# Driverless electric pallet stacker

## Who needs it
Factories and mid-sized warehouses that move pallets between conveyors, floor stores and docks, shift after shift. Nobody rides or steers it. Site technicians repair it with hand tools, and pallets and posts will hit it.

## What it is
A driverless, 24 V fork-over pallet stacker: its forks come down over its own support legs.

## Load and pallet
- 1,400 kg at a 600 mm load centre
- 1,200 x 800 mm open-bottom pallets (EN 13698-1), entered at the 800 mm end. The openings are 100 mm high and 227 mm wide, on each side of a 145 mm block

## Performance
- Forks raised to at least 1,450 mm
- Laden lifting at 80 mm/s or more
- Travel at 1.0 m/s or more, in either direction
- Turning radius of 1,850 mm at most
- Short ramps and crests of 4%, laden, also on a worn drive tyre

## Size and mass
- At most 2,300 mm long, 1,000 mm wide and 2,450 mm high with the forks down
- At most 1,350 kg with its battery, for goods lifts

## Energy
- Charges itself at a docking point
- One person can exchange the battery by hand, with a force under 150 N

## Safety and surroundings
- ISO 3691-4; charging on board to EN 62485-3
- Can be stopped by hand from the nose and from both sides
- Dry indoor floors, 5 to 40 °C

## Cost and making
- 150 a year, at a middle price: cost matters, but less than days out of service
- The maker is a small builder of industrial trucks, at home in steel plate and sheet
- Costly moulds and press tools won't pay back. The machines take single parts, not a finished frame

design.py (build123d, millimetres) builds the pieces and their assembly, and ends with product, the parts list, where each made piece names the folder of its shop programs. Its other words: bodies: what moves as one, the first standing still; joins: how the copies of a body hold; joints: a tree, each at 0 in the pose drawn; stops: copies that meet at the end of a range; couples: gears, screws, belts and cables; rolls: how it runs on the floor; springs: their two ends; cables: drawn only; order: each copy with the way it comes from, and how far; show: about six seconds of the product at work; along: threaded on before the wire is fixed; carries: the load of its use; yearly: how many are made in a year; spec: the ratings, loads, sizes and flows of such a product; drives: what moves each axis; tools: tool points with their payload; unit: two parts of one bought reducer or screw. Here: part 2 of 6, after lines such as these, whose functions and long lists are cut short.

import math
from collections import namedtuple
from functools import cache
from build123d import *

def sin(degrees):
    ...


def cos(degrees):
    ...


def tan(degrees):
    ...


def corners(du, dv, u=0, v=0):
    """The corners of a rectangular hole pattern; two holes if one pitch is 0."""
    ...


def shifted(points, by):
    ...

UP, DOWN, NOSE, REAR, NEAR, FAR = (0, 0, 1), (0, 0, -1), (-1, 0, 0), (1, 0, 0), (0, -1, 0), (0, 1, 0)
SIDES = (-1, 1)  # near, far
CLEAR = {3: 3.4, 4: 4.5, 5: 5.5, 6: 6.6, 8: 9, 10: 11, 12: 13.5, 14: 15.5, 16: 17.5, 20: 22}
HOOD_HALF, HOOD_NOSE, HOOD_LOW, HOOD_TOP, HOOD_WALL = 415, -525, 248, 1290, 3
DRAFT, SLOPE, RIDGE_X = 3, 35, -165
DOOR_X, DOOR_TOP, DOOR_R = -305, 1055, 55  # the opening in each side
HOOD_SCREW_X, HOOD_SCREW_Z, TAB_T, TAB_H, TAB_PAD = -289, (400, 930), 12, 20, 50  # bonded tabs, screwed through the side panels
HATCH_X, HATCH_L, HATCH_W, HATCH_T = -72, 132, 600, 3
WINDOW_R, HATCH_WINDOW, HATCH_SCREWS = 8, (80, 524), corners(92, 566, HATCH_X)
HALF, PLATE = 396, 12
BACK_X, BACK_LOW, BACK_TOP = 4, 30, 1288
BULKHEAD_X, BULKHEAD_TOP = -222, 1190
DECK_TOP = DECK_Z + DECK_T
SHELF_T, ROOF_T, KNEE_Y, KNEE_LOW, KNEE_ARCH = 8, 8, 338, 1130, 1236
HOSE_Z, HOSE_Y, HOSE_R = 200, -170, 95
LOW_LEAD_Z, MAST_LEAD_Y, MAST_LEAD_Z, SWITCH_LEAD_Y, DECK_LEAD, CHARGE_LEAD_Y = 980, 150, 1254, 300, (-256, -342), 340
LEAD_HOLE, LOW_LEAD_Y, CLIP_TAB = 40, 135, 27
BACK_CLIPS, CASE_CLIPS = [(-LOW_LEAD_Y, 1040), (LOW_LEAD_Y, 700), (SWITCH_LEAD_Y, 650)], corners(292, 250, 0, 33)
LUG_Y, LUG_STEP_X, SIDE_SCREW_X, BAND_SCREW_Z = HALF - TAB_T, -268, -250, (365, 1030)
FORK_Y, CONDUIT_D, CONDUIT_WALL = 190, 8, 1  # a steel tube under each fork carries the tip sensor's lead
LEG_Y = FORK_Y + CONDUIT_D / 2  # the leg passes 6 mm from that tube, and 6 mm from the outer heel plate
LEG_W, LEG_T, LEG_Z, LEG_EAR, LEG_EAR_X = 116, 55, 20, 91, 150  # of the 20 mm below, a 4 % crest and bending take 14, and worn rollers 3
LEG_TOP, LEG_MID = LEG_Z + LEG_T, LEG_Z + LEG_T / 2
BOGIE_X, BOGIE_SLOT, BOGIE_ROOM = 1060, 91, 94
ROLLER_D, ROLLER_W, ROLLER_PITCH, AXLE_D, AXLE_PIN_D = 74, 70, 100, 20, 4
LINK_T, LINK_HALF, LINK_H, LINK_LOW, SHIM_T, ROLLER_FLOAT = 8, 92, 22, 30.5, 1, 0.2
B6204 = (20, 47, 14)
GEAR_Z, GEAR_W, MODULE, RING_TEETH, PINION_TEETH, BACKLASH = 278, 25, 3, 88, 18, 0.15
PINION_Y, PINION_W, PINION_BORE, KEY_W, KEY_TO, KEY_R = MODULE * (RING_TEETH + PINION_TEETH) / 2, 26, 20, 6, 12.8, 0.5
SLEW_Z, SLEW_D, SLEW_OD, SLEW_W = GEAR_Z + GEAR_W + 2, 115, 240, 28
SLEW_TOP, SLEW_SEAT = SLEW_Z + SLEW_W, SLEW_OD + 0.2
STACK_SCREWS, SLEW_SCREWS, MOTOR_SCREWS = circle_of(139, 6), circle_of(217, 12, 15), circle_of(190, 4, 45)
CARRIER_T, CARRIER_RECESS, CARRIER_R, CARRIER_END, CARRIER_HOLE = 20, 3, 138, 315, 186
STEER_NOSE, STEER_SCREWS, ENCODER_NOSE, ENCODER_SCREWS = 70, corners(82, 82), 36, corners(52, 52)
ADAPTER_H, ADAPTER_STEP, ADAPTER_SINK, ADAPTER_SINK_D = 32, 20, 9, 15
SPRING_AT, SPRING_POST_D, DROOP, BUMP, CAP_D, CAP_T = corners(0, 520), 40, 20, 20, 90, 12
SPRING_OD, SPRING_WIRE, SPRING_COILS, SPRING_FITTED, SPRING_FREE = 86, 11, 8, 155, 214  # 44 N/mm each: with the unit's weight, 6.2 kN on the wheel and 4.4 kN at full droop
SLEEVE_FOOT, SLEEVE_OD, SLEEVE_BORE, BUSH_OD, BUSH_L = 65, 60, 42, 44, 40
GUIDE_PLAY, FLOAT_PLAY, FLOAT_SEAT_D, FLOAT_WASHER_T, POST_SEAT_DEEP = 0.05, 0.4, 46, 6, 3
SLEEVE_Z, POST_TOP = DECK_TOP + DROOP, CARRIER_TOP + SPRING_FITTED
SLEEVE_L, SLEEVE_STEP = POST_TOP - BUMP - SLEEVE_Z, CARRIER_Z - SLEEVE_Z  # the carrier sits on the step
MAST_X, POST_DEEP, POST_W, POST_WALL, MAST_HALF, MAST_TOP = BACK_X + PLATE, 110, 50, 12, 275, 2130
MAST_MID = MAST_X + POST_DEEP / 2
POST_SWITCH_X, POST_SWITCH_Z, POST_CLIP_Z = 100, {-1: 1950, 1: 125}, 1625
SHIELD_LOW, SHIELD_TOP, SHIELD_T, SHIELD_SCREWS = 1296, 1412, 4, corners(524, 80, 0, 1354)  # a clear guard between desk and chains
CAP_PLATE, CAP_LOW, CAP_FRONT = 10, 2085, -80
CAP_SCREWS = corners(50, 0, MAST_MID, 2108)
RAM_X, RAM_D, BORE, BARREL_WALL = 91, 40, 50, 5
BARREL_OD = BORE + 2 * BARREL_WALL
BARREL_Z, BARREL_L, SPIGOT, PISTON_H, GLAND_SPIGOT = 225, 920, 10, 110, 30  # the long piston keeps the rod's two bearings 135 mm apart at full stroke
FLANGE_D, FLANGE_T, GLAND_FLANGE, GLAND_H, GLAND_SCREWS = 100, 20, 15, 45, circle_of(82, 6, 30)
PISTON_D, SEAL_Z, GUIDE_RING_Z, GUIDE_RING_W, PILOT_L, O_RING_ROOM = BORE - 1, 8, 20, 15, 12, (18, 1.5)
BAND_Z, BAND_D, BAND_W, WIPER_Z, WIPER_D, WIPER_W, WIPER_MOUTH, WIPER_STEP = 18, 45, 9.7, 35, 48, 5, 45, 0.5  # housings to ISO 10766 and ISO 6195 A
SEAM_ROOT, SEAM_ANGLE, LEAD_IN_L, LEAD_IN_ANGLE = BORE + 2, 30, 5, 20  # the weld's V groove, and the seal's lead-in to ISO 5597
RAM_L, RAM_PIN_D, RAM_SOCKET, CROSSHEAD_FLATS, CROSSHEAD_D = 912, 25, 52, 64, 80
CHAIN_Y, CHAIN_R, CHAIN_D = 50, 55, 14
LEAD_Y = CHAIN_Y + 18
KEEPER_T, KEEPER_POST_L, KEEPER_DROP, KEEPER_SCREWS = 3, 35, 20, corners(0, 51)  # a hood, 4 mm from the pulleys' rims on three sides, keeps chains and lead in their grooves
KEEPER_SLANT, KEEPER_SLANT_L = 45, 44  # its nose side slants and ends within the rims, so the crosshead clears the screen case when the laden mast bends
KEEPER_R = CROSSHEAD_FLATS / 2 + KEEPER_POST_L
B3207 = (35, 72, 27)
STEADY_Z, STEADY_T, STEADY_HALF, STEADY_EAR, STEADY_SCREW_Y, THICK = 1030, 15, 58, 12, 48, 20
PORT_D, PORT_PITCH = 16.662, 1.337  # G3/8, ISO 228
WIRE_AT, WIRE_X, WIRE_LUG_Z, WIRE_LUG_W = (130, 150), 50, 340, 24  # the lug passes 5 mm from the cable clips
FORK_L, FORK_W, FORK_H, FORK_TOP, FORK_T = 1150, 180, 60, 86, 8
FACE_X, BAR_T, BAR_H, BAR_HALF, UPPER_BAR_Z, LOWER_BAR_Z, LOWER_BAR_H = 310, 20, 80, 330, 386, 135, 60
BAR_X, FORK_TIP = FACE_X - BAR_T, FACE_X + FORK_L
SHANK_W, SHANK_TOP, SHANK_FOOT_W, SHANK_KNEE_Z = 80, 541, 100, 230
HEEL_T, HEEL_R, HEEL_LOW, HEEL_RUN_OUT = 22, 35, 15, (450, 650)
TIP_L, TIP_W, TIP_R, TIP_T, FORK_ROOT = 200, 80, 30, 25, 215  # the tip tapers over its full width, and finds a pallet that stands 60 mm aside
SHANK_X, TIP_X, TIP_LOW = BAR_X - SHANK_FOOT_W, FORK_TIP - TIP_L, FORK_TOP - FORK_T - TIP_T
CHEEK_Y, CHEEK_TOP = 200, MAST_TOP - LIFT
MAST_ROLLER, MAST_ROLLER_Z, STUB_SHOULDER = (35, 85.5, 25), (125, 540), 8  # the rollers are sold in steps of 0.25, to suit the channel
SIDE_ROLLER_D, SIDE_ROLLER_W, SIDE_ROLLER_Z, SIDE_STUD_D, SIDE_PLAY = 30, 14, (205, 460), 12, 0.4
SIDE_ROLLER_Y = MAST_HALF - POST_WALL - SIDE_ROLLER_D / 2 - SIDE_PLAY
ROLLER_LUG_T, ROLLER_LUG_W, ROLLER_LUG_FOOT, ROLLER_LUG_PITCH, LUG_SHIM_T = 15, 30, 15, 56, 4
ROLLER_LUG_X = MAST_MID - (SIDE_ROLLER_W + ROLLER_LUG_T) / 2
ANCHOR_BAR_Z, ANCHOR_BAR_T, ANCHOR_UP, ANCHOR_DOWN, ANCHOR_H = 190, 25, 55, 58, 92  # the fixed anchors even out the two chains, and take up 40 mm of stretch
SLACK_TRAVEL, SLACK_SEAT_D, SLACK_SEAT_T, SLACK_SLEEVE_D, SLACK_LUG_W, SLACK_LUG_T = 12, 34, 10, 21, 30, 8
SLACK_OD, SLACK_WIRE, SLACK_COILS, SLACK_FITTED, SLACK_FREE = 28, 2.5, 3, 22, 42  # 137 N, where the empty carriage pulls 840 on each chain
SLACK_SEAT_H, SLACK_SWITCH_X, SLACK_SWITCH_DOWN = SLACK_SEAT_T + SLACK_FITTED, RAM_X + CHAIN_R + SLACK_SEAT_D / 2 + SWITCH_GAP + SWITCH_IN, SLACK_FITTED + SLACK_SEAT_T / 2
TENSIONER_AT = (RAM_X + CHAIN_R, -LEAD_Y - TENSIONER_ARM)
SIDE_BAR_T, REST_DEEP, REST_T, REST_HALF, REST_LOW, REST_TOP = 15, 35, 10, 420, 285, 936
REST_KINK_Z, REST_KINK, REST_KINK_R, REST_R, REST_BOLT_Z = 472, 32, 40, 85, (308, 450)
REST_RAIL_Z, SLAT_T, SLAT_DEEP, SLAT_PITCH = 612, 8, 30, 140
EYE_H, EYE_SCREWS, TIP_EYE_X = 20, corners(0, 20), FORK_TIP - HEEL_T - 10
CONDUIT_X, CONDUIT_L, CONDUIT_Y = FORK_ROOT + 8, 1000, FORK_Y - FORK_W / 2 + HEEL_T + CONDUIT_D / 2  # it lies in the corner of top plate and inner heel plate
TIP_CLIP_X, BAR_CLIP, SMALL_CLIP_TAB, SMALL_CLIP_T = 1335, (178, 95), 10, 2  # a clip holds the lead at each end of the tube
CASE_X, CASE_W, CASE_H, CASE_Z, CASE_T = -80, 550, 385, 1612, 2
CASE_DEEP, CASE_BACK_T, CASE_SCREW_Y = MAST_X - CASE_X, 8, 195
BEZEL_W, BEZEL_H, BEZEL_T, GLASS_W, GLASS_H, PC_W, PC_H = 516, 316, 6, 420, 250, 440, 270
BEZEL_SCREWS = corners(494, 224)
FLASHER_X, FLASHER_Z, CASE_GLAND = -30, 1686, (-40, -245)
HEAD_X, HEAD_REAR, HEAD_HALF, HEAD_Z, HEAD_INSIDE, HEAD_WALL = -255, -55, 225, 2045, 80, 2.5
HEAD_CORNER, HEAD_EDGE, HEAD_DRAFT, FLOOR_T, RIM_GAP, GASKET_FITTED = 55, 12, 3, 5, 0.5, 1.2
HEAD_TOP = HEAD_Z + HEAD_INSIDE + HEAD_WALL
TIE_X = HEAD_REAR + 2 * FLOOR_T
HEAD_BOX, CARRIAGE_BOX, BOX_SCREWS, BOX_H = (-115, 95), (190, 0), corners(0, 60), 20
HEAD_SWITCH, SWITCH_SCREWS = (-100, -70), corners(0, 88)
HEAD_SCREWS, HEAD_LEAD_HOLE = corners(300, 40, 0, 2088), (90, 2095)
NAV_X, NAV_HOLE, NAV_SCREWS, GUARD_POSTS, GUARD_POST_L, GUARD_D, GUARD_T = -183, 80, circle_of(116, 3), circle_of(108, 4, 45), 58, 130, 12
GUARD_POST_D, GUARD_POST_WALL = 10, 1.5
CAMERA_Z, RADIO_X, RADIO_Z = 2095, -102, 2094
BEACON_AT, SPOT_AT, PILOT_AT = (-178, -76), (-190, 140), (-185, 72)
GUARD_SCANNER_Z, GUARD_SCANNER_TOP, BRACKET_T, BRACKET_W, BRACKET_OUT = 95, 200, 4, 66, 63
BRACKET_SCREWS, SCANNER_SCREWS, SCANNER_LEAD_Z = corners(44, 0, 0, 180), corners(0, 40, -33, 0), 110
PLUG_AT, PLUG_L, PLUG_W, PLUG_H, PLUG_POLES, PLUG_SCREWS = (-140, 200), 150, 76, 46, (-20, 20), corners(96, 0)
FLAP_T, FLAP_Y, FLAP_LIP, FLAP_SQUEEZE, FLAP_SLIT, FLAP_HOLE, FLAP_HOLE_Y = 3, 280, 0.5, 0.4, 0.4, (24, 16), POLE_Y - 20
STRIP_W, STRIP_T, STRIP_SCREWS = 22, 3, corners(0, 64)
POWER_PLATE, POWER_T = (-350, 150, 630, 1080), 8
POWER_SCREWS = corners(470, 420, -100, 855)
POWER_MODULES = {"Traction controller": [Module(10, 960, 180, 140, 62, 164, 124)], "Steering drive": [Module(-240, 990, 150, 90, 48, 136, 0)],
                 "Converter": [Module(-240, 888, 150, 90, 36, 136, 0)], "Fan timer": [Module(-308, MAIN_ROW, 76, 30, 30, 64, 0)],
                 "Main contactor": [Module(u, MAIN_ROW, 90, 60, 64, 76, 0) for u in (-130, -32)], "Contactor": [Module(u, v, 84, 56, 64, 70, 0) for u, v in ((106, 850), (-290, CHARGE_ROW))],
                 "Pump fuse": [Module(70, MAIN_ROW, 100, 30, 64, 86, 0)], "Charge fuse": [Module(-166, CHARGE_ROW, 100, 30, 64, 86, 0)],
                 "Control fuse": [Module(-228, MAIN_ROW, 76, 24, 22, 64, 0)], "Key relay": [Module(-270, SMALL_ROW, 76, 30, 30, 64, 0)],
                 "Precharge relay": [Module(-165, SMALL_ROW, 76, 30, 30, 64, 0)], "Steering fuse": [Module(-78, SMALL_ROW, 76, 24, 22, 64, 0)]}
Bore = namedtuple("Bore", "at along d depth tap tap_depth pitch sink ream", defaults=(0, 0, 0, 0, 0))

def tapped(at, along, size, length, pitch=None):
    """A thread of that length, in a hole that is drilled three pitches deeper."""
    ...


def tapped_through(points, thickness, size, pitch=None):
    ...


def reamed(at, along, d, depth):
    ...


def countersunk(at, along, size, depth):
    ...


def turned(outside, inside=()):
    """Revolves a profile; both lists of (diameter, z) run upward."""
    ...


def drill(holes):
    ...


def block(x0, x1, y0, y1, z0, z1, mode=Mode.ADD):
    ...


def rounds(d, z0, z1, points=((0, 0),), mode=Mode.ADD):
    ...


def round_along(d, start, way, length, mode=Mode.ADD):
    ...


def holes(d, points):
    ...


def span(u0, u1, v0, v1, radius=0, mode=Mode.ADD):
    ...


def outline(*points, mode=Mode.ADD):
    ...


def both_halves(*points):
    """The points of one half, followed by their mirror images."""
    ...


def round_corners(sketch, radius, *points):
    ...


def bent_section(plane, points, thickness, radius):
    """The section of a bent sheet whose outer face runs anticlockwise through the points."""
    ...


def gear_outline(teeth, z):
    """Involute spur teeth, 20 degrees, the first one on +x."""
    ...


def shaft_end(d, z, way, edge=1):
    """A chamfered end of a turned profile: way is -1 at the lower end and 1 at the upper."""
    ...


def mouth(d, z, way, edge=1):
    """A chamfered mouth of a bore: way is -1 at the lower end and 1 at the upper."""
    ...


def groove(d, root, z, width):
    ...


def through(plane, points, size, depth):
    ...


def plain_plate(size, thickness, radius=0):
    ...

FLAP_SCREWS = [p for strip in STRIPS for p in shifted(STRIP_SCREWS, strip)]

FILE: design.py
@cache
def make_lid_seal():
    with BuildPart() as flap:
        with BuildSketch():
            span(BULKHEAD_X + PLATE, BACK_X, FLAP_Y, HALF + FLAP_LIP)
            for x in (PLUG_AT[0] + u for u in PLUG_POLES):
                with Locations((x, FLAP_HOLE_Y)):
                    SlotOverall(*FLAP_HOLE, rotation=90, mode=Mode.SUBTRACT)
                span(x - FLAP_SLIT / 2, x + FLAP_SLIT / 2, FLAP_HOLE_Y, HALF + 1, mode=Mode.SUBTRACT)
            holes(CLEAR[4], FLAP_SCREWS)
        extrude(amount=FLAP_T)
    return flap.part


@cache
def make_seal_strip():
    with BuildPart() as strip:
        with BuildSketch():
            SlotCenterToCenter(2 * STRIP_SCREWS[1][1], STRIP_W, rotation=90)
            holes(CLEAR[4], STRIP_SCREWS)
        extrude(amount=STRIP_T)
    return strip.part


ROOF_HOLES = tapped_through(HATCH_SCREWS, ROOF_T, 6)
ROOF_FRONT = HATCH_X - HATCH_L / 2


@cache
def make_roof_plate():
    with BuildPart() as plate:
        with BuildSketch():
            span(ROOF_FRONT, BACK_X - 0.5, -KNEE_Y - 22, KNEE_Y + 22)
            with Locations((HATCH_X, 0)):
                RectangleRounded(*HATCH_WINDOW, WINDOW_R, mode=Mode.SUBTRACT)
        extrude(amount=ROOF_T)
        drill(ROOF_HOLES)
    return plate.part


@cache
def make_knee():
    """The logic plate slides out sideways under its arch."""
    under = lambda x: HOOD_TOP + x * tan(DRAFT) - (HOOD_WALL + ROOF_T) / cos(DRAFT)
    with BuildPart() as knee:
        with BuildSketch():
            outline((BACK_X, KNEE_ARCH), (BACK_X, under(BACK_X)), (ROOF_FRONT, under(ROOF_FRONT)), (BULKHEAD_X + PLATE, BULKHEAD_TOP), (BULKHEAD_X + PLATE, KNEE_LOW),
                    (BULKHEAD_X + PLATE + 15, KNEE_LOW), (ROOF_FRONT + 10, KNEE_ARCH))
        extrude(amount=ROOF_T)
    return knee.part


LUG_HOLES = [tapped((HOOD_SCREW_X, LUG_Y, PLATE / 2), NEAR, 6, 14), tapped((SIDE_SCREW_X, HALF, PLATE / 2), NEAR, 5, 12)]


@cache
def make_hood_lug():
    with BuildPart() as lug:
        with BuildSketch() as flat:
            span(DOOR_X, BULKHEAD_X, LUG_Y - 22, LUG_Y)
            chamfer(flat.vertices().group_by(Axis.X)[0], 4)  # leads the hood's tab in
            span(LUG_STEP_X, BULKHEAD_X, LUG_Y, HALF)  # carries the side panel
        extrude(amount=PLATE)
        drill(LUG_HOLES)
    return lug.part


LEG_PIN_Y = (LEG_W + BOGIE_SLOT) / 4
LEG_HOLES = [reamed((BOGIE_X, LEG_W / 2, 0), NEAR, AXLE_D, LEG_W + 3), Bore((BOGIE_X, LEG_PIN_Y, LEG_T / 2), DOWN, 5, LEG_T + 1)]


@cache
def make_leg():
    tip = BOGIE_X + BOGIE_ROOM
    with BuildPart() as leg:
        with BuildSketch():
            outline((MAST_X, -LEG_W / 2), (tip - 30, -LEG_W / 2), (tip, 6 - LEG_W / 2), (tip, LEG_W / 2 - 6), (tip - 30, LEG_W / 2),
                    (LEG_EAR_X + 30, LEG_W / 2), (LEG_EAR_X, LEG_EAR), (MAST_X, LEG_EAR))
            span(BOGIE_X - BOGIE_ROOM, tip + 10, -BOGIE_SLOT / 2, BOGIE_SLOT / 2, mode=Mode.SUBTRACT)
        extrude(amount=LEG_T / 2, both=True)
        drill(LEG_HOLES)
    return leg.part


FOOT_HOLES = [Bore((RAM_X, 0, THICK), DOWN, CLEAR[16], THICK + 1)]


@cache
def make_foot_tie():
    with BuildPart() as tie:
        with BuildSketch():
            span(MAST_X, LEG_EAR_X, LEG_W / 2 - LEG_Y, LEG_Y - LEG_W / 2)
        extrude(amount=THICK)
        drill(FOOT_HOLES)
    return tie.part


# ======== Load bogies
LINK_DROP = ROLLER_D / 2 - LEG_MID
AXLE_SEATS = corners(ROLLER_PITCH, 0, 0, LINK_DROP)
LINK_HOLES = [*[Bore((u, edge, LINK_T / 2), way, AXLE_PIN_D, abs(edge - v) - AXLE_D / 2 + 2) for u, v in AXLE_SEATS for edge, way in ((LINK_H, NEAR), (-LINK_LOW, FAR))],
              *[reamed((u, v, LINK_T), DOWN, AXLE_D, LINK_T + 3) for u, v in [*AXLE_SEATS, (0, 0)]]]
LINK_Y = ROLLER_W / 2 + SHIM_T + ROLLER_FLOAT
SEAT_Y = ROLLER_W / 2 - B6204[2]
# The outer rings turn, and are tight in the roller. The axle stands still: it slips through links and bearings (f7), and a roll pin holds each end.
JOURNAL, AXLE_HALF, AXLE_PIN_Y = AXLE_D - 0.04, LINK_Y + LINK_T, LINK_Y + LINK_T / 2
ROLLER_AXLE = [*shaft_end(JOURNAL, -AXLE_HALF, -1, 0.5), *shaft_end(JOURNAL, AXLE_HALF, 1, 0.5)]
AXLE_HOLES = [Bore((0, AXLE_D / 2, s * AXLE_PIN_Y), NEAR, AXLE_PIN_D, AXLE_D + 1) for s in SIDES]
BOGIE_PIN = [*shaft_end(AXLE_D - 0.06, -LEG_W / 2, -1), *shaft_end(AXLE_D - 0.06, LEG_W / 2, 1)]
BOGIE_PIN_HOLES = [Bore((AXLE_D / 2, 0, LEG_PIN_Y), NOSE, 5, AXLE_D + 1)]


def lathe_part(outside, inside=(), bores=()):
    with BuildPart() as piece:
        turned(outside, inside)
        drill(bores)
    return piece.part


@cache
def make_link_plate():
    with BuildPart() as link:
        with BuildSketch():
            outline(*both_halves((LINK_HALF - 20, -LINK_LOW), (LINK_HALF, -LINK_H), (LINK_HALF, LINK_H)))
        extrude(amount=LINK_T)
        drill(LINK_HOLES)
    return link.part


@cache
def make_roller_axle():
    return lathe_part(ROLLER_AXLE, bores=AXLE_HOLES)


@cache
def make_bogie_pin():
    return lathe_part(BOGIE_PIN, bores=BOGIE_PIN_HOLES)


# ======== Drive carrier and steering
CARRIER_HOLES = [*tapped_through(SLEW_SCREWS, CARRIER_T, 8), *tapped_through(shifted(STEER_SCREWS, (0, PINION_Y)), CARRIER_T, 8),
                 *tapped_through(shifted(ENCODER_SCREWS, (0, -PINION_Y)), CARRIER_T, 5)]
CARRIER_SEATS = ((PINION_Y, STEER_NOSE), (-PINION_Y, ENCODER_NOSE))


@cache
def make_carrier():
    with BuildPart() as carrier:
        with BuildSketch():
            outline(*both_halves((60, -CARRIER_END), (60, -200), (CARRIER_R, -60), (CARRIER_R, 60), (60, 220), (60, CARRIER_END)))
            Circle(CARRIER_HOLE / 2, mode=Mode.SUBTRACT)
            holes(SLEEVE_OD + 0.4, SPRING_AT)
        extrude(amount=CARRIER_T)
        rounds(SLEW_SEAT, 0, CARRIER_RECESS, mode=Mode.SUBTRACT)  # centres the slewing ring
        for y, d in CARRIER_SEATS:
            rounds(d, 0, CARRIER_T, [(0, y)], Mode.SUBTRACT)
        drill(CARRIER_HOLES)
    return carrier.part


SLEEVE = ([*shaft_end(SLEEVE_FOOT, 0, -1), (SLEEVE_FOOT, SLEEVE_STEP), (SLEEVE_OD, SLEEVE_STEP), *shaft_end(SLEEVE_OD, SLEEVE_L, 1)],
          [*mouth(BUSH_OD, 0, -1), (BUSH_OD, BUSH_L), (SLEEVE_BORE, BUSH_L), (SLEEVE_BORE, SLEEVE_L - BUSH_L), (BUSH_OD, SLEEVE_L - BUSH_L), *mouth(BUSH_OD, SLEEVE_L, 1)])
POST_Z = DECK_TOP - POST_SEAT_DEEP
POST_L = POST_TOP - POST_Z
SPRING_POST, FLOATING_POST = ([*shaft_end(SPRING_POST_D - play, 0, -1), *shaft_end(SPRING_POST_D - play, POST_L, 1)] for play in (GUIDE_PLAY, FLOAT_PLAY))
SPRING_POST_HOLES, FLOATING_POST_HOLES = ([tapped((0, 0, 0), UP, foot, 40), tapped((0, 0, POST_L), DOWN, 16, 62)] for foot in (20, 16))  # the cap's long bolt draws the spring down
RING_BLANK = ([(MODULE * (RING_TEETH + 2), 0), (MODULE * (RING_TEETH + 2), GEAR_W), (164, GEAR_W), (164, SLEW_Z - GEAR_Z)], [*mouth(SLEW_D, 0, -1), *mouth(SLEW_D, SLEW_Z - GEAR_Z, 1)])
RING_HOLES = [Bore((u, v, SLEW_Z - GEAR_Z), DOWN, CLEAR[8], SLEW_Z - GEAR_Z + 1) for u, v in STACK_SCREWS]
PINION_D = MODULE * (PINION_TEETH + 2)
PINION_BLANK = [(PINION_D, 0), (PINION_D, PINION_W)], [*mouth(PINION_BORE, 0, -1, 0.5), *mouth(PINION_BORE, PINION_W, 1, 0.5)]
FEEDBACK_HUB, FEEDBACK_H, FEEDBACK_BORE, FEEDBACK_KEY_W, FEEDBACK_KEY_TO, FEEDBACK_FLOAT = 12, 27, 10, 3, 6.4, 0.1
FEEDBACK_BLANK = [(30, 0), (30, FEEDBACK_HUB), (PINION_D, FEEDBACK_HUB), (PINION_D, FEEDBACK_H)], [(FEEDBACK_BORE, 0), (FEEDBACK_BORE, FEEDBACK_H)]
ADAPTER = ([*shaft_end(164, 0, -1), (164, ADAPTER_STEP), (210, ADAPTER_STEP), *shaft_end(210, ADAPTER_H, 1)], [*mouth(SLEW_D, 0, -1), *mouth(SLEW_D, ADAPTER_H, 1)])
ADAPTER_HOLES = [*[Bore((u, v, ADAPTER_H), DOWN, CLEAR[8], ADAPTER_H + 1) for u, v in STACK_SCREWS], *[tapped((u, v, ADAPTER_H), DOWN, 8, 15) for u, v in MOTOR_SCREWS]]


@cache
def make_guide_sleeve():
    return lathe_part(*SLEEVE)


@cache
def make_spring_post():
    return lathe_part(SPRING_POST, bores=SPRING_POST_HOLES)


@cache
def make_floating_post():
    return lathe_part(FLOATING_POST, bores=FLOATING_POST_HOLES)


@cache
def make_spring_cap():
    return tube(CAP_D, CLEAR[16], CAP_T)


@cache
def make_drive_spring():
    return tube(SPRING_OD, SPRING_OD - 2 * SPRING_WIRE, SPRING_FITTED)


def tube(outer, inner, length):
    with BuildPart() as piece:
        rounds(outer, 0, length)
        rounds(inner, 0, length, mode=Mode.SUBTRACT)
    return piece.part


@cache
def make_ring_gear():
    with BuildPart() as gear:
        turned(*RING_BLANK)
        extrude(gear_outline(RING_TEETH, -1), GEAR_W + 5, dir=UP, mode=Mode.INTERSECT)
        drill(RING_HOLES)
    return gear.part


@cache
def make_steering_pinion():
    with BuildPart() as pinion:
        turned(*PINION_BLANK)
        extrude(gear_outline(PINION_TEETH, -1), PINION_W + 2, dir=UP, mode=Mode.INTERSECT)
        with BuildSketch():  # keyway, DIN 6885
            span(0, KEY_TO, -KEY_W / 2, KEY_W / 2, KEY_R)
        extrude(amount=PINION_W, mode=Mode.SUBTRACT)
    return pinion.part


@cache
def make_feedback_pinion():
    with BuildPart() as pinion:
        turned(*FEEDBACK_BLANK)
        extrude(gear_outline(PINION_TEETH, -1), FEEDBACK_H + 2, dir=UP, mode=Mode.INTERSECT)
        with BuildSketch():  # keyway, DIN 6885
            span(0, FEEDBACK_KEY_TO, -FEEDBACK_KEY_W / 2, FEEDBACK_KEY_W / 2, KEY_R)
        extrude(amount=FEEDBACK_H, mode=Mode.SUBTRACT)
    return pinion.part


@cache
def make_motor_adapter():
    with BuildPart() as adapter:
        turned(*ADAPTER)
        drill(ADAPTER_HOLES)
        rounds(ADAPTER_SINK_D, ADAPTER_H - ADAPTER_SINK, ADAPTER_H, STACK_SCREWS, Mode.SUBTRACT)
    return adapter.part


# ======== Mast
def post_holes(s):
    """Both posts are drawn where the near one stands; the far one is turned about the mast's middle."""
    seat = lambda x, z: (MAST_MID - s * (x - MAST_MID), -MAST_HALF, z)
    return [tapped(seat(POST_SWITCH_X, POST_SWITCH_Z[s]), FAR, 12, POST_WALL + 2, 1), *[tapped(seat(POST_SWITCH_X, POST_CLIP_Z), FAR, 5, POST_WALL + 2)] * (s < 0),
            *[tapped(seat(x, z), FAR, 10, POST_WALL + 3) for x, z in CAP_SCREWS],
            *[tapped((MAST_MID + s * POST_DEEP / 2, y, z), (-s, 0, 0), 5, 7.5) for y, z in SHIELD_SCREWS if y < 0]]


def post(s):
    """A rolled mast channel, open toward the middle."""
    with BuildPart() as channel:
        block(MAST_X, MAST_X + POST_DEEP, -MAST_HALF, POST_W - MAST_HALF, LEG_TOP, MAST_TOP)
        block(MAST_X + POST_WALL, MAST_X + POST_DEEP - POST_WALL, POST_WALL - MAST_HALF, 0, LEG_TOP, MAST_TOP, Mode.SUBTRACT)
        drill(post_holes(s))
    return channel.part


@cache
def make_near_post():
    return post(-1)


@cache
def make_far_post():
    return post(1)


@cache
def make_mast_guard():
    with BuildPart() as guard:
        with BuildSketch():
            span(-MAST_HALF, MAST_HALF, SHIELD_LOW, SHIELD_TOP, 6)
            holes(CLEAR[6], SHIELD_SCREWS)
        extrude(amount=SHIELD_T)
    return guard.part


STEADY_SEAT = BARREL_OD + 0.6
STEADY_HOLES = [tapped((RAM_X, s * STEADY_SCREW_Y, STEADY_T / 2), NOSE, 8, 18) for s in SIDES]
STEADY_CAP_HOLES = [Bore((RAM_X + STEADY_EAR, s * STEADY_SCREW_Y, STEADY_T / 2), NOSE, CLEAR[8], STEADY_EAR + 1) for s in SIDES]


@cache
def make_cylinder_steady():
    """An open saddle: the cylinder goes in from the forks' side."""
    with BuildPart() as steady:
        with BuildSketch():
            span(MAST_X, RAM_X - 30, -CHAIN_Y - 28, CHAIN_Y + 28)
            span(MAST_X, RAM_X, -STEADY_HALF, STEADY_HALF)
            holes(STEADY_SEAT, [(RAM_X, 0)])
            holes(CLEAR[14], [(RAM_X - CHAIN_R, s * CHAIN_Y) for s in SIDES])
        extrude(amount=STEADY_T)
        drill(STEADY_HOLES)
    return steady.part


@cache
def make_steady_cap():
    with BuildPart() as cap:
        with BuildSketch():
            with Locations((RAM_X, 0)):
                Circle(STEADY_SEAT / 2 + STEADY_EAR)
            span(RAM_X, RAM_X + STEADY_EAR, -STEADY_HALF, STEADY_HALF)
            span(MAST_X, RAM_X, -STEADY_HALF, STEADY_HALF, mode=Mode.SUBTRACT)
            holes(STEADY_SEAT, [(RAM_X, 0)])
        extrude(amount=STEADY_T)
        drill(STEADY_CAP_HOLES)
    return cap.part


@cache
def make_cap_cheek():
    with BuildPart() as cheek:
        with BuildSketch() as flat:
            top, rear = MAST_TOP + CAP_PLATE, MAST_X + POST_DEEP
            outline((CAP_FRONT, CAP_LOW), (MAST_X - 30, CAP_LOW), (MAST_X, CAP_LOW - 30), (MAST_X + 12, CAP_LOW), (rear, CAP_LOW), (rear, top), (CAP_FRONT, top))
            round_corners(flat, 15, (CAP_FRONT, CAP_LOW), (CAP_FRONT, top))
            holes(CLEAR[10], CAP_SCREWS)
        extrude(amount=CAP_PLATE)
    return cheek.part


@cache
def make_cap_lid():
    return plain_plate((TIE_X + CAP_PLATE, MAST_X + POST_DEEP, -MAST_HALF, MAST_HALF), CAP_PLATE)


TIE_HOLES = tapped_through(HEAD_SCREWS, CAP_PLATE, 8)


@cache
def make_head_tie():
    with BuildPart() as tie:
        with BuildSketch():
            outline(*both_halves((HEAD_HALF - 45, HEAD_Z), (HEAD_HALF - 5, CAP_LOW), (MAST_HALF, CAP_LOW), (MAST_HALF, MAST_TOP + CAP_PLATE)))
            holes(LEAD_HOLE, [HEAD_LEAD_HOLE])
        extrude(amount=CAP_PLATE)
        drill(TIE_HOLES)
    return tie.part


# ======== Lift cylinder: single-acting, with a vented rod side
BASE_H, SEAM_BEVEL = BARREL_Z - LEG_TOP, (BARREL_OD - SEAM_ROOT) / 2 * tan(SEAM_ANGLE)
CYLINDER_BASE = [*shaft_end(BARREL_OD, 0, -1), (BARREL_OD, BASE_H - SEAM_BEVEL), (SEAM_ROOT, BASE_H), (BORE - 0.3, BASE_H), *shaft_end(BORE - 0.3, BASE_H + SPIGOT, 1)]
BASE_RECESS, PORT_FLAT, PORT_FACE = (24, 14), BARREL_OD / 2 - 4, 28
BASE_HOLES = [tapped((0, 0, 0), UP, 16, 30), Bore((0, 0, BASE_H + SPIGOT), DOWN, 12, BARREL_Z + SPIGOT - HOSE_Z + 8)]
PORT_HOLE = Bore((-PORT_FLAT, 0, HOSE_Z - LEG_TOP), REAR, 15.25, PORT_FLAT - 3, PORT_D, 15, PORT_PITCH)
FLANGE_SEAT = BARREL_OD - 1
BARREL = ([(SEAM_ROOT, 0), (BARREL_OD, SEAM_BEVEL), (BARREL_OD, BARREL_L - FLANGE_T), (FLANGE_SEAT - 0.2, BARREL_L - FLANGE_T), (FLANGE_SEAT - 0.2, BARREL_L)],
          [*mouth(BORE, 0, -1, 0.3), (BORE, BARREL_L - LEAD_IN_L), (BORE + 2 * LEAD_IN_L * tan(LEAD_IN_ANGLE), BARREL_L)])
HEAD_FLANGE = [*shaft_end(FLANGE_D, 0, -1), *shaft_end(FLANGE_D, FLANGE_T, 1)], [*mouth(FLANGE_SEAT, 0, -1, 0.3), *mouth(FLANGE_SEAT, FLANGE_T, 1)]
FLANGE_HOLES = tapped_through(GLAND_SCREWS, FLANGE_T, 8)
GLAND_BORE, VENT_BORE, VENT_Z = RAM_D + 0.8, RAM_D + 2, GLAND_FLANGE / 2  # the rod runs on a guide band; the rod side breathes along it and through the flange
GLAND = ([*shaft_end(BORE - 0.2, -GLAND_SPIGOT, -1), (BORE - 0.2, 0), (FLANGE_D, 0), (FLANGE_D, GLAND_FLANGE), (62, GLAND_FLANGE), *shaft_end(62, GLAND_H, 1, 2)],
         [*mouth(VENT_BORE, -GLAND_SPIGOT, -1, 0.5), (VENT_BORE, BAND_Z - 6), (GLAND_BORE, BAND_Z - 6), *groove(GLAND_BORE, BAND_D, BAND_Z, BAND_W), (GLAND_BORE, WIPER_Z - WIPER_STEP), (WIPER_MOUTH, WIPER_Z - WIPER_STEP),
          *groove(WIPER_MOUTH, WIPER_D, WIPER_Z, WIPER_W), *mouth(WIPER_MOUTH, GLAND_H, 1)])
GLAND_HOLES = [*[Bore((u, v, GLAND_FLANGE), DOWN, CLEAR[8], GLAND_FLANGE + 1) for u, v in GLAND_SCREWS], Bore((-FLANGE_D / 2, 0, VENT_Z), REAR, 3, (FLANGE_D - VENT_BORE) / 2 + 1)]
RAM_END, RAM_END_Z = RAM_D - 0.05, RAM_L - RAM_SOCKET - 1
RAM = [*shaft_end(RAM_PIN_D - 0.05, -PILOT_L, -1), (RAM_PIN_D - 0.05, 0), *shaft_end(RAM_D, 0, -1), (RAM_D, RAM_END_Z), (RAM_END, RAM_END_Z), *shaft_end(RAM_END, RAM_L, 1)]
RAM_HOLES = [tapped((0, 0, -PILOT_L), UP, 12, 28), tapped((0, 0, RAM_L), DOWN, 12, 28)]
PILOT_Z = PISTON_H - PILOT_L
PISTON = ([*shaft_end(PISTON_D, 0, -1), *groove(PISTON_D, BORE - 10, SEAL_Z, 8), *groove(PISTON_D, BORE - 5, GUIDE_RING_Z, GUIDE_RING_W), *shaft_end(PISTON_D, PISTON_H, 1)],
          [(CLEAR[12], 0), (CLEAR[12], PILOT_Z - O_RING_ROOM[1]), (O_RING_ROOM[0], PILOT_Z - O_RING_ROOM[1]), (O_RING_ROOM[0], PILOT_Z), (RAM_PIN_D, PILOT_Z), *mouth(RAM_PIN_D, PISTON_H, 1, 0.5)])
BEARING_IN, BEARING_OUT = CHAIN_Y - B3207[2] / 2, CHAIN_Y + B3207[2] / 2
# grooves for DIN 471 35 x 1.5 and DIN 472 72 x 2.5
CROSSHEAD_HALF = [(CROSSHEAD_D, BEARING_IN - 5), (44, BEARING_IN - 5), (44, BEARING_IN), (B3207[0], BEARING_IN), *groove(B3207[0], 33, BEARING_OUT, 1.6), *shaft_end(B3207[0], BEARING_OUT + 6, 1)]
CROSSHEAD = [*[(d, -z) for d, z in CROSSHEAD_HALF[::-1]], *CROSSHEAD_HALF]
CROSSHEAD_HOLES = [Bore((CROSSHEAD_FLATS / 2, 0, 0), NOSE, CLEAR[12], CROSSHEAD_FLATS - RAM_SOCKET + 1), *[tapped((CROSSHEAD_FLATS / 2, 0, y), NOSE, 6, 11) for _, y in KEEPER_SCREWS]]
PULLEY_D, PULLEY_LOW, PULLEY_HIGH = 2 * CHAIN_R + 16, BEARING_IN - 3, LEAD_Y + 7
PULLEY = ([*shaft_end(PULLEY_D, PULLEY_LOW, -1), *groove(PULLEY_D, 2 * CHAIN_R - CHAIN_D - 1, CHAIN_Y - 11, 22), *groove(PULLEY_D, 2 * CHAIN_R - 7, LEAD_Y - 3.5, 7), *shaft_end(PULLEY_D, PULLEY_HIGH, 1)],
          [(64, PULLEY_LOW), (64, BEARING_IN), (B3207[1], BEARING_IN), *groove(B3207[1], 75, BEARING_OUT, 2.65), *mouth(B3207[1], PULLEY_HIGH, 1)])


@cache
def make_cylinder_base():
    with BuildPart() as base:
        turned(CYLINDER_BASE)
        rounds(BASE_RECESS[0], BASE_H + SPIGOT - BASE_RECESS[1], BASE_H + SPIGOT, mode=Mode.SUBTRACT)  # room for the piston's screw
        round_along(PORT_FACE, (-PORT_FLAT, 0, HOSE_Z - LEG_TOP), NOSE, 10, Mode.SUBTRACT)  # spot face of the G3/8 port
        drill([*BASE_HOLES, PORT_HOLE])
    return base.part


@cache
def make_barrel():
    return lathe_part(*BARREL)


@cache
def make_head_flange():
    return lathe_part(*HEAD_FLANGE, FLANGE_HOLES)


@cache
def make_gland():
    return lathe_part(*GLAND, GLAND_HOLES)


@cache
def make_ram():
    return lathe_part(RAM, bores=RAM_HOLES)


@cache
def make_piston():
    return lathe_part(*PISTON)


@cache
def make_crosshead():
    with BuildPart() as crosshead:
        turned(CROSSHEAD)
        Box(CROSSHEAD_FLATS, CROSSHEAD_D, 4 * CHAIN_Y, mode=Mode.INTERSECT)
        round_along(RAM_D, (-CROSSHEAD_FLATS / 2, 0, 0), REAR, RAM_SOCKET, Mode.SUBTRACT)
        drill(CROSSHEAD_HOLES)
    return crosshead.part


@cache
def make_chain_pulley():
    return lathe_part(*PULLEY)


@cache
def make_chain_keeper():
    out = KEEPER_R + KEEPER_T
    knee = -out * tan(KEEPER_SLANT / 2)
    nose = (knee - KEEPER_SLANT_L * cos(KEEPER_SLANT), out - KEEPER_SLANT_L * sin(KEEPER_SLANT))
    with BuildPart() as keeper:
        extrude(bent_section(Plane.XZ, [(out, -KEEPER_DROP), (out, out), (knee, out), nose], KEEPER_T, KEEPER_T), PULLEY_HIGH + 3, both=True)
        fillet(keeper.edges().filter_by(GeomType.LINE).group_by(SortBy.LENGTH)[0], 6)
        rounds(CLEAR[6], KEEPER_R, out, KEEPER_SCREWS, Mode.SUBTRACT)
    return keeper.part


# ======== Carriage, forks and backrest
STUB_SEAT = THICK + STUB_SHOULDER
STUB_AXLE = [*shaft_end(39.5, 4, -1), (39.5, THICK), (46, THICK), (46, STUB_SEAT), (MAST_ROLLER[0], STUB_SEAT), *groove(MAST_ROLLER[0], 33, STUB_SEAT + MAST_ROLLER[2], 1.6),
             *shaft_end(MAST_ROLLER[0], STUB_SEAT + MAST_ROLLER[2] + 4, 1, 0.5)]
UPPER_BAR_TOP = UPPER_BAR_Z + BAR_H


CHEEK_HOLES = tapped_through([p for z in SIDE_ROLLER_Z for p in corners(0, ROLLER_LUG_PITCH, ROLLER_LUG_X, z)], THICK, 8)


@cache
def make_carriage_cheek():
    front, rear = MAST_MID - 41, MAST_X + POST_DEEP
    with BuildPart() as cheek:
        with BuildSketch():
            outline((front, LEG_TOP), (rear, LEG_TOP), (rear + 35, LOWER_BAR_Z), (BAR_X, LOWER_BAR_Z), (BAR_X, UPPER_BAR_TOP), (rear + 45, UPPER_BAR_TOP + 20), (rear - 12, CHEEK_TOP), (front, CHEEK_TOP))
            holes(40, [(MAST_MID, z) for z in MAST_ROLLER_Z])
            with Locations(*[(ROLLER_LUG_X + 2, z) for z in SIDE_ROLLER_Z]):
                Rectangle(THICK, ROLLER_LUG_W + 1, mode=Mode.SUBTRACT)
        extrude(amount=THICK)
        drill(CHEEK_HOLES)
    return cheek.part


@cache
def make_stub_axle():
    return lathe_part(STUB_AXLE)


LUG_SEAT = CHEEK_Y - LUG_SHIM_T - SIDE_ROLLER_Y
ROLLER_LUG_HOLES = [reamed((0, 0, ROLLER_LUG_T), DOWN, SIDE_STUD_D, ROLLER_LUG_T + 3),
                    *[Bore((LUG_SEAT - ROLLER_LUG_FOOT, s * ROLLER_LUG_PITCH / 2, ROLLER_LUG_T / 2), REAR, CLEAR[8], ROLLER_LUG_FOOT + 1) for s in SIDES]]


@cache
def make_roller_lug():
    """A T whose stem reaches through the cheek into the post."""
    with BuildPart() as lug:
        with BuildSketch() as flat:
            span(LUG_SEAT, 12, -ROLLER_LUG_W / 2, ROLLER_LUG_W / 2)
            fillet(flat.vertices().group_by(Axis.X)[-1], 8)
            span(LUG_SEAT - ROLLER_LUG_FOOT, LUG_SEAT, -ROLLER_LUG_PITCH / 2 - 10, ROLLER_LUG_PITCH / 2 + 10)
        extrude(amount=ROLLER_LUG_T)
        drill(ROLLER_LUG_HOLES)
    return lug.part


LOWER_BAR_HOLES = [tapped((y, 0, BAR_T / 2), FAR, 4, 8) for _, y in EYE_SCREWS]


@cache
def make_upper_bar():
    return plain_plate((-BAR_HALF, BAR_HALF, 0, BAR_H), BAR_T)


@cache
def make_lower_bar():
    with BuildPart() as bar:
        add(plain_plate((-BAR_HALF, BAR_HALF, 0, LOWER_BAR_H), BAR_T))
        drill(LOWER_BAR_HOLES)
    return bar.part

SIDE_BAR_HOLES = tapped_through([(FACE_X - REST_DEEP / 2, z) for z in REST_BOLT_Z], SIDE_BAR_T, 12)


@cache
def make_side_bar():
    with BuildPart() as bar:
        with BuildSketch():
            span(FACE_X - REST_DEEP, FACE_X, FORK_TOP, UPPER_BAR_TOP)
        extrude(amount=SIDE_BAR_T)
        drill(SIDE_BAR_HOLES)
    return bar.part


ANCHOR_BAR_HOLES = [*[tapped((u, v, ANCHOR_BAR_T), DOWN, 4, 10) for u, v in shifted(BOX_SCREWS, CARRIAGE_BOX) + corners(0, 2 * BAR_CLIP[1], BAR_CLIP[0] - SMALL_CLIP_TAB)],
                    tapped((*TENSIONER_AT, ANCHOR_BAR_T), DOWN, 8, 14),
                    *[Bore((RAM_X + CHAIN_R, s * CHAIN_Y, ANCHOR_BAR_T), DOWN, CLEAR[14], ANCHOR_BAR_T + 1) for s in SIDES]]


@cache
def make_anchor_bar():
    with BuildPart() as bar:
        with BuildSketch():
            span(RAM_X + 25, SHANK_X, -CHEEK_Y, CHEEK_Y)
            span(SHANK_X, SHANK_X + 20, -CHAIN_Y, CHAIN_Y)
            holes(FLANGE_D + 12, [(RAM_X, 0)])
        extrude(amount=ANCHOR_BAR_T)
        drill(ANCHOR_BAR_HOLES)
    return bar.part


SLACK_SEAT = [*shaft_end(SLACK_SEAT_D, 0, -1, 0.5), (SLACK_SEAT_D, SLACK_SEAT_T), (SLACK_SLEEVE_D, SLACK_SEAT_T), *shaft_end(SLACK_SLEEVE_D, SLACK_SEAT_H, 1, 0.5)], [(14.5, 0), (14.5, SLACK_SEAT_H)]
SWITCH_LUG_HOLES = tapped_through([(0, -SLACK_SWITCH_DOWN)], SLACK_LUG_T, 12, 1)


@cache
def make_slack_seat():
    return lathe_part(*SLACK_SEAT)


@cache
def make_slack_spring():
    return tube(SLACK_OD, SLACK_OD - 2 * SLACK_WIRE, SLACK_FITTED)


@cache
def make_switch_lug():
    with BuildPart() as lug:
        with BuildSketch() as flat:
            span(-SLACK_LUG_W / 2, SLACK_LUG_W / 2, -SLACK_SWITCH_DOWN - SLACK_LUG_W / 2, 0)
            fillet(flat.vertices().group_by(Axis.Y)[0], 8)
        extrude(amount=SLACK_LUG_T)
        drill(SWITCH_LUG_HOLES)
    return lug.part


@cache
def make_wire_lug():
    with BuildPart() as lug:
        with BuildSketch() as flat:
            span(WIRE_X - WIRE_LUG_W / 2, WIRE_X + WIRE_LUG_W / 2, WIRE_AT[0] - 15, CHEEK_Y)
            fillet(flat.vertices().group_by(Axis.Y)[0], 10)
            holes(8, [(WIRE_X, WIRE_AT[0])])
        extrude(amount=ROOF_T)
    return lug.part


@cache
def make_heel_plate():
    """The L that carries the fork's moment; two are the sides of each fork, and straddle the leg."""
    low = FORK_TOP - FORK_H
    with BuildPart() as heel:
        with BuildSketch() as flat:
            outline((SHANK_X, HEEL_LOW), (HEEL_RUN_OUT[0], HEEL_LOW), (HEEL_RUN_OUT[1], low), (BOGIE_X, low), (TIP_X, TIP_LOW), (TIP_X, FORK_TOP), (BAR_X, FORK_TOP), (BAR_X, SHANK_TOP),
                    (BAR_X - SHANK_W, SHANK_TOP), (SHANK_X, SHANK_KNEE_Z))
            round_corners(flat, 45, (SHANK_X, HEEL_LOW))
            round_corners(flat, HEEL_R, (BAR_X, FORK_TOP))
            round_corners(flat, 8, (BAR_X - SHANK_W, SHANK_TOP), (BAR_X, SHANK_TOP))
        extrude(amount=HEEL_T)
    return heel.part


def tip_plan(inset, radius):
    root, end = FORK_W / 2 - inset, TIP_W / 2 - inset + inset * (FORK_W - TIP_W) / 2 / TIP_L
    with BuildSketch() as plan:
        outline((TIP_X, -root), (FORK_TIP - inset, -end), (FORK_TIP - inset, end), (TIP_X, root))
        fillet(plan.vertices().group_by(Axis.X)[-1], radius)
    return plan.sketch


FORK_HOLES = tapped_through([*shifted(EYE_SCREWS, (TIP_EYE_X, 0)), (TIP_CLIP_X, SMALL_CLIP_TAB)], FORK_T, 4)
TIP_HOLES = [Bore((FORK_TIP, 0, TIP_T - EYE_H / 2), NOSE, 12, HEEL_T + 1)]


@cache
def make_fork():
    """The top plate: it lies between the heel plates, runs on through the heel, and covers the tip."""
    with BuildPart() as fork:
        with BuildSketch():
            span(FORK_ROOT, TIP_X, HEEL_T - FORK_W / 2, FORK_W / 2 - HEEL_T)
            add(tip_plan(0, TIP_R))
        extrude(amount=FORK_T)
        drill(FORK_HOLES)
    return fork.part


@cache
def make_fork_tip():
    """A U that carries the heel plates on round the photo eye."""
    with BuildPart() as tip:
        extrude(tip_plan(0, TIP_R), TIP_T)
        extrude(tip_plan(HEEL_T, 5), TIP_T, mode=Mode.SUBTRACT)
        drill(TIP_HOLES)
    return tip.part


@cache
def make_fork_conduit():
    return tube(CONDUIT_D, CONDUIT_D - 2 * CONDUIT_WALL, CONDUIT_L)


REST_FOOT_Y = BAR_HALF + SIDE_BAR_T + REST_T / 2
REST_SLANT = (REST_HALF - REST_T / 2 - REST_FOOT_Y - 2 * REST_KINK_R * (1 - cos(REST_KINK))) / sin(REST_KINK)
REST_UPRIGHT = REST_TOP - REST_T / 2 - REST_R - REST_KINK_Z - 2 * REST_KINK_R * sin(REST_KINK) - REST_SLANT * cos(REST_KINK)
REST_ACROSS = 2 * (REST_HALF - REST_T / 2 - REST_R)
# the hoop's centre line from its near foot: a straight length, or the angle and radius of a bend
REST_HALF_PATH = [REST_KINK_Z - REST_LOW, (REST_KINK, REST_KINK_R), REST_SLANT, (-REST_KINK, REST_KINK_R), REST_UPRIGHT, (-90, REST_R)]
REST_PATH = [*REST_HALF_PATH, REST_ACROSS, *REST_HALF_PATH[::-1]]
REST_X = FACE_X - REST_DEEP / 2
HOOP_HOLES = [Bore((REST_X, s * (REST_FOOT_Y + REST_T / 2), z), (0, -s, 0), CLEAR[12], REST_T + 1) for s in SIDES for z in REST_BOLT_Z]
REST_RAIL_L, SLAT_L, STRUT_L = 2 * (REST_HALF - REST_T), REST_TOP - REST_T - REST_RAIL_Z - SLAT_T, REST_RAIL_Z - UPPER_BAR_TOP - 2


@cache
def make_backrest_hoop():
    with BuildPart() as hoop:
        with BuildSketch(Plane.YZ.offset(REST_X)):
            with BuildLine():
                feet = []
                for side in (-REST_T / 2, REST_T / 2):
                    edge = Line((side - REST_FOOT_Y, REST_LOW), (side - REST_FOOT_Y, REST_KINK_Z))
                    for step in REST_PATH[1:]:
                        edge = JernArc(edge @ 1, edge % 1, step[1] + math.copysign(1, step[0]) * side, step[0]) if isinstance(step, tuple) else Line(edge @ 1, edge @ 1 + (edge % 1) * step)
                    feet.append(edge @ 1)
                Line(*feet)
                Line((-REST_T / 2 - REST_FOOT_Y, REST_LOW), (REST_T / 2 - REST_FOOT_Y, REST_LOW))
            make_face()
        extrude(amount=REST_DEEP / 2, both=True)
        drill(HOOP_HOLES)
    return hoop.part


def flat_bar(length):
    with BuildPart() as bar:
        block(-SLAT_DEEP / 2, SLAT_DEEP / 2, -SLAT_T / 2, SLAT_T / 2, 0, length)
    return bar.part


@cache
def make_backrest_rail():
    return flat_bar(REST_RAIL_L)


@cache
def make_backrest_slat():
    return flat_bar(SLAT_L)


@cache
def make_backrest_strut():
    return flat_bar(STRUT_L)


# ======== Screen, head and scanner brackets
CASE_SCREW_W = CASE_BACK_T / 2 - CASE_DEEP  # the case is drawn as seen from the nose, with its front on z = 0
CASE_LEAD_V = 32 - CASE_H / 2
CASE_LEADS = corners(2 * MAST_LEAD_Y, 0, 0, CASE_LEAD_V)
CASE_BACK_HOLES = [*[tapped((s * CASE_SCREW_Y, t * (CASE_H / 2 - CASE_T), CASE_BACK_T / 2), (0, -t, 0), 4, 10) for s in SIDES for t in SIDES],
                   *tapped_through(shifted(CASE_CLIPS, (CLIP_TAB, 0)), CASE_BACK_T, 4)]


@cache
def make_screen_case():
    with BuildPart() as case:
        for plane, half, other in ((Plane.XZ, CASE_W / 2, CASE_H / 2), (Plane.YZ, CASE_H / 2, CASE_W / 2)):
            extrude(bent_section(plane, [(half, -CASE_DEEP - 4 * (plane == Plane.YZ)), (half, 0), (-half, 0), (-half, -CASE_DEEP - 4 * (plane == Plane.YZ))], CASE_T, CASE_T), other - 2 * CASE_T - 0.5, both=True)
        for s in SIDES:  # top and bottom stop short of the posts
            block(s * (MAST_HALF - POST_W - 2), s * CASE_W, -CASE_H, CASE_H, -CASE_DEEP, -CASE_DEEP - 5, Mode.SUBTRACT)
        block(-PC_W / 2 - 1, PC_W / 2 + 1, -PC_H / 2 - 1, PC_H / 2 + 1, -CASE_T, 0, Mode.SUBTRACT)
        round_along(12.3, (-CASE_W, FLASHER_Z - CASE_Z, CASE_X - FLASHER_X), REAR, 2 * CASE_W, Mode.SUBTRACT)
        for s in SIDES:
            round_along(CLEAR[4], (s * CASE_SCREW_Y, -CASE_H, CASE_SCREW_W), FAR, 2 * CASE_H, Mode.SUBTRACT)
        round_along(16.3, (-CASE_GLAND[1], 0, CASE_X - CASE_GLAND[0]), NEAR, CASE_H, Mode.SUBTRACT)
        rounds(CLEAR[4], -CASE_T, 0, BEZEL_SCREWS, Mode.SUBTRACT)
    return case.part


@cache
def make_screen_back():
    with BuildPart() as back:
        with BuildSketch():
            Rectangle(CASE_W - 4 * CASE_T - 2, CASE_H - 2 * CASE_T)
            holes(LEAD_HOLE, CASE_LEADS)
        extrude(amount=CASE_BACK_T)
        drill(CASE_BACK_HOLES)
    return back.part


def head_plan(inset, rear):
    with BuildSketch() as plan:
        span(HEAD_X + inset, rear, inset - HEAD_HALF, HEAD_HALF - inset)
        fillet(plan.vertices().group_by(Axis.X)[0], HEAD_CORNER - inset)
    return plan.sketch


def head_form(inset, rear, low):
    """The head's shell as a solid, inset from its outer skin. Its inside is the forming tool."""
    top = HEAD_TOP - inset
    with BuildPart() as form:
        extrude(Pos(0, 0, low) * head_plan(inset / cos(HEAD_DRAFT) + (low - HEAD_Z) * tan(HEAD_DRAFT), rear), top - low, taper=HEAD_DRAFT)
        fillet(form.edges().group_by(Axis.Z)[-1].filter_by(lambda e: e.center().X < HEAD_REAR), HEAD_EDGE - inset)
    return form.part


CAMERA_SEAT = Plane((HEAD_X + (CAMERA_Z - HEAD_Z) * tan(HEAD_DRAFT), 0, CAMERA_Z), x_dir=NEAR, z_dir=(-cos(HEAD_DRAFT), 0, sin(HEAD_DRAFT)))
RADIO_SEAT = Plane((RADIO_X, (RADIO_Z - HEAD_Z) * tan(HEAD_DRAFT) - HEAD_HALF, RADIO_Z), x_dir=REAR, z_dir=(0, -cos(HEAD_DRAFT), sin(HEAD_DRAFT)))
SHELL_HOLES = [*[Bore(tuple(seat.origin), tuple(-seat.z_dir), 12.3, 5) for seat in (CAMERA_SEAT, RADIO_SEAT)], *through(Plane((NAV_X, 0, HEAD_TOP)), GUARD_POSTS, 6, 5)]
FLOOR_HOLES = [*[tapped((NAV_X + u, v, HEAD_Z), DOWN, 5, FLOOR_T + 2) for u, v in NAV_SCREWS], *[tapped((u, v, HEAD_Z), DOWN, 4, FLOOR_T + 2) for u, v in shifted(BOX_SCREWS, HEAD_BOX) + shifted(SWITCH_SCREWS, HEAD_SWITCH)]]


@cache
def make_head_shell():
    with BuildPart() as shell:
        add(head_form(0, HEAD_REAR + 30, HEAD_Z + RIM_GAP))
        add(head_form(HEAD_WALL, HEAD_REAR + 40, HEAD_Z - 5), mode=Mode.SUBTRACT)
        split(bisect_by=Plane.YZ.offset(HEAD_REAR), keep=Keep.BOTTOM)
        rounds(NAV_HOLE, HEAD_Z, HEAD_TOP + 1, [(NAV_X, 0)], Mode.SUBTRACT)
        drill(SHELL_HOLES)
    return shell.part


@cache
def make_head_floor():
    low = HEAD_Z - FLOOR_T
    with BuildPart() as floor:
        extrude(bent_section(Plane.XZ, [(HEAD_X, low), (TIE_X, low), (TIE_X, HEAD_TOP - 4)], FLOOR_T, FLOOR_T), HEAD_HALF, both=True)
        extrude(Pos(0, 0, low) * head_plan(0, 0), HEAD_TOP - low, mode=Mode.INTERSECT)
        rounds(CLEAR[6], low, HEAD_Z, shifted(GUARD_POSTS, (NAV_X, 0)), Mode.SUBTRACT)
        rounds(12.3, low, HEAD_Z, [BEACON_AT, SPOT_AT, PILOT_AT], Mode.SUBTRACT)
        for d, (y, z) in [*[(CLEAR[8], p) for p in HEAD_SCREWS], (LEAD_HOLE, HEAD_LEAD_HOLE)]:
            round_along(d, (TIE_X, y, z), NOSE, FLOOR_T, Mode.SUBTRACT)
        drill(FLOOR_HOLES)
    return floor.part


GUARD_ROOF = [*shaft_end(GUARD_D, 0, -1), *shaft_end(GUARD_D, GUARD_T, 1, 3)]
GUARD_HOLES = [countersunk((u, v, GUARD_T), DOWN, 6, GUARD_T + 1) for u, v in GUARD_POSTS]


@cache
def make_scanner_roof():
    return lathe_part(GUARD_ROOF, bores=GUARD_HOLES)


@cache
def make_roof_post():
    return tube(GUARD_POST_D, GUARD_POST_D - 2 * GUARD_POST_WALL, GUARD_POST_L)


@cache
def make_scanner_bracket():
    """Its back lies on x = 0; the roof guards the scanner that hangs under it."""
    with BuildPart() as bracket:
        extrude(bent_section(Plane.XZ, [(0, GUARD_SCANNER_Z), (0, GUARD_SCANNER_TOP), (-BRACKET_OUT, GUARD_SCANNER_TOP)], BRACKET_T, BRACKET_T), BRACKET_W / 2, both=True)
        fillet(bracket.edges().filter_by(Axis.Z).group_by(Axis.X)[0], 14)
        rounds(CLEAR[4], GUARD_SCANNER_TOP - BRACKET_T, GUARD_SCANNER_TOP, SCANNER_SCREWS, Mode.SUBTRACT)
        for d, (y, z) in [*[(CLEAR[5], p) for p in BRACKET_SCREWS], (16, (0, SCANNER_LEAD_Z))]:
            round_along(d, (0, y, z), NOSE, BRACKET_T, Mode.SUBTRACT)
    return bracket.part


# ======== Mounting plates and interface board
def module_screws(modules):
    return [p for group in modules.values() for m in group for p in corners(m.du, m.dv, m.u, m.v)]


POWER_HOLES = [*tapped_through(module_screws(POWER_MODULES), POWER_T, 5), *[Bore((u, v, POWER_T), DOWN, CLEAR[6], POWER_T + 1) for u, v in POWER_SCREWS]]
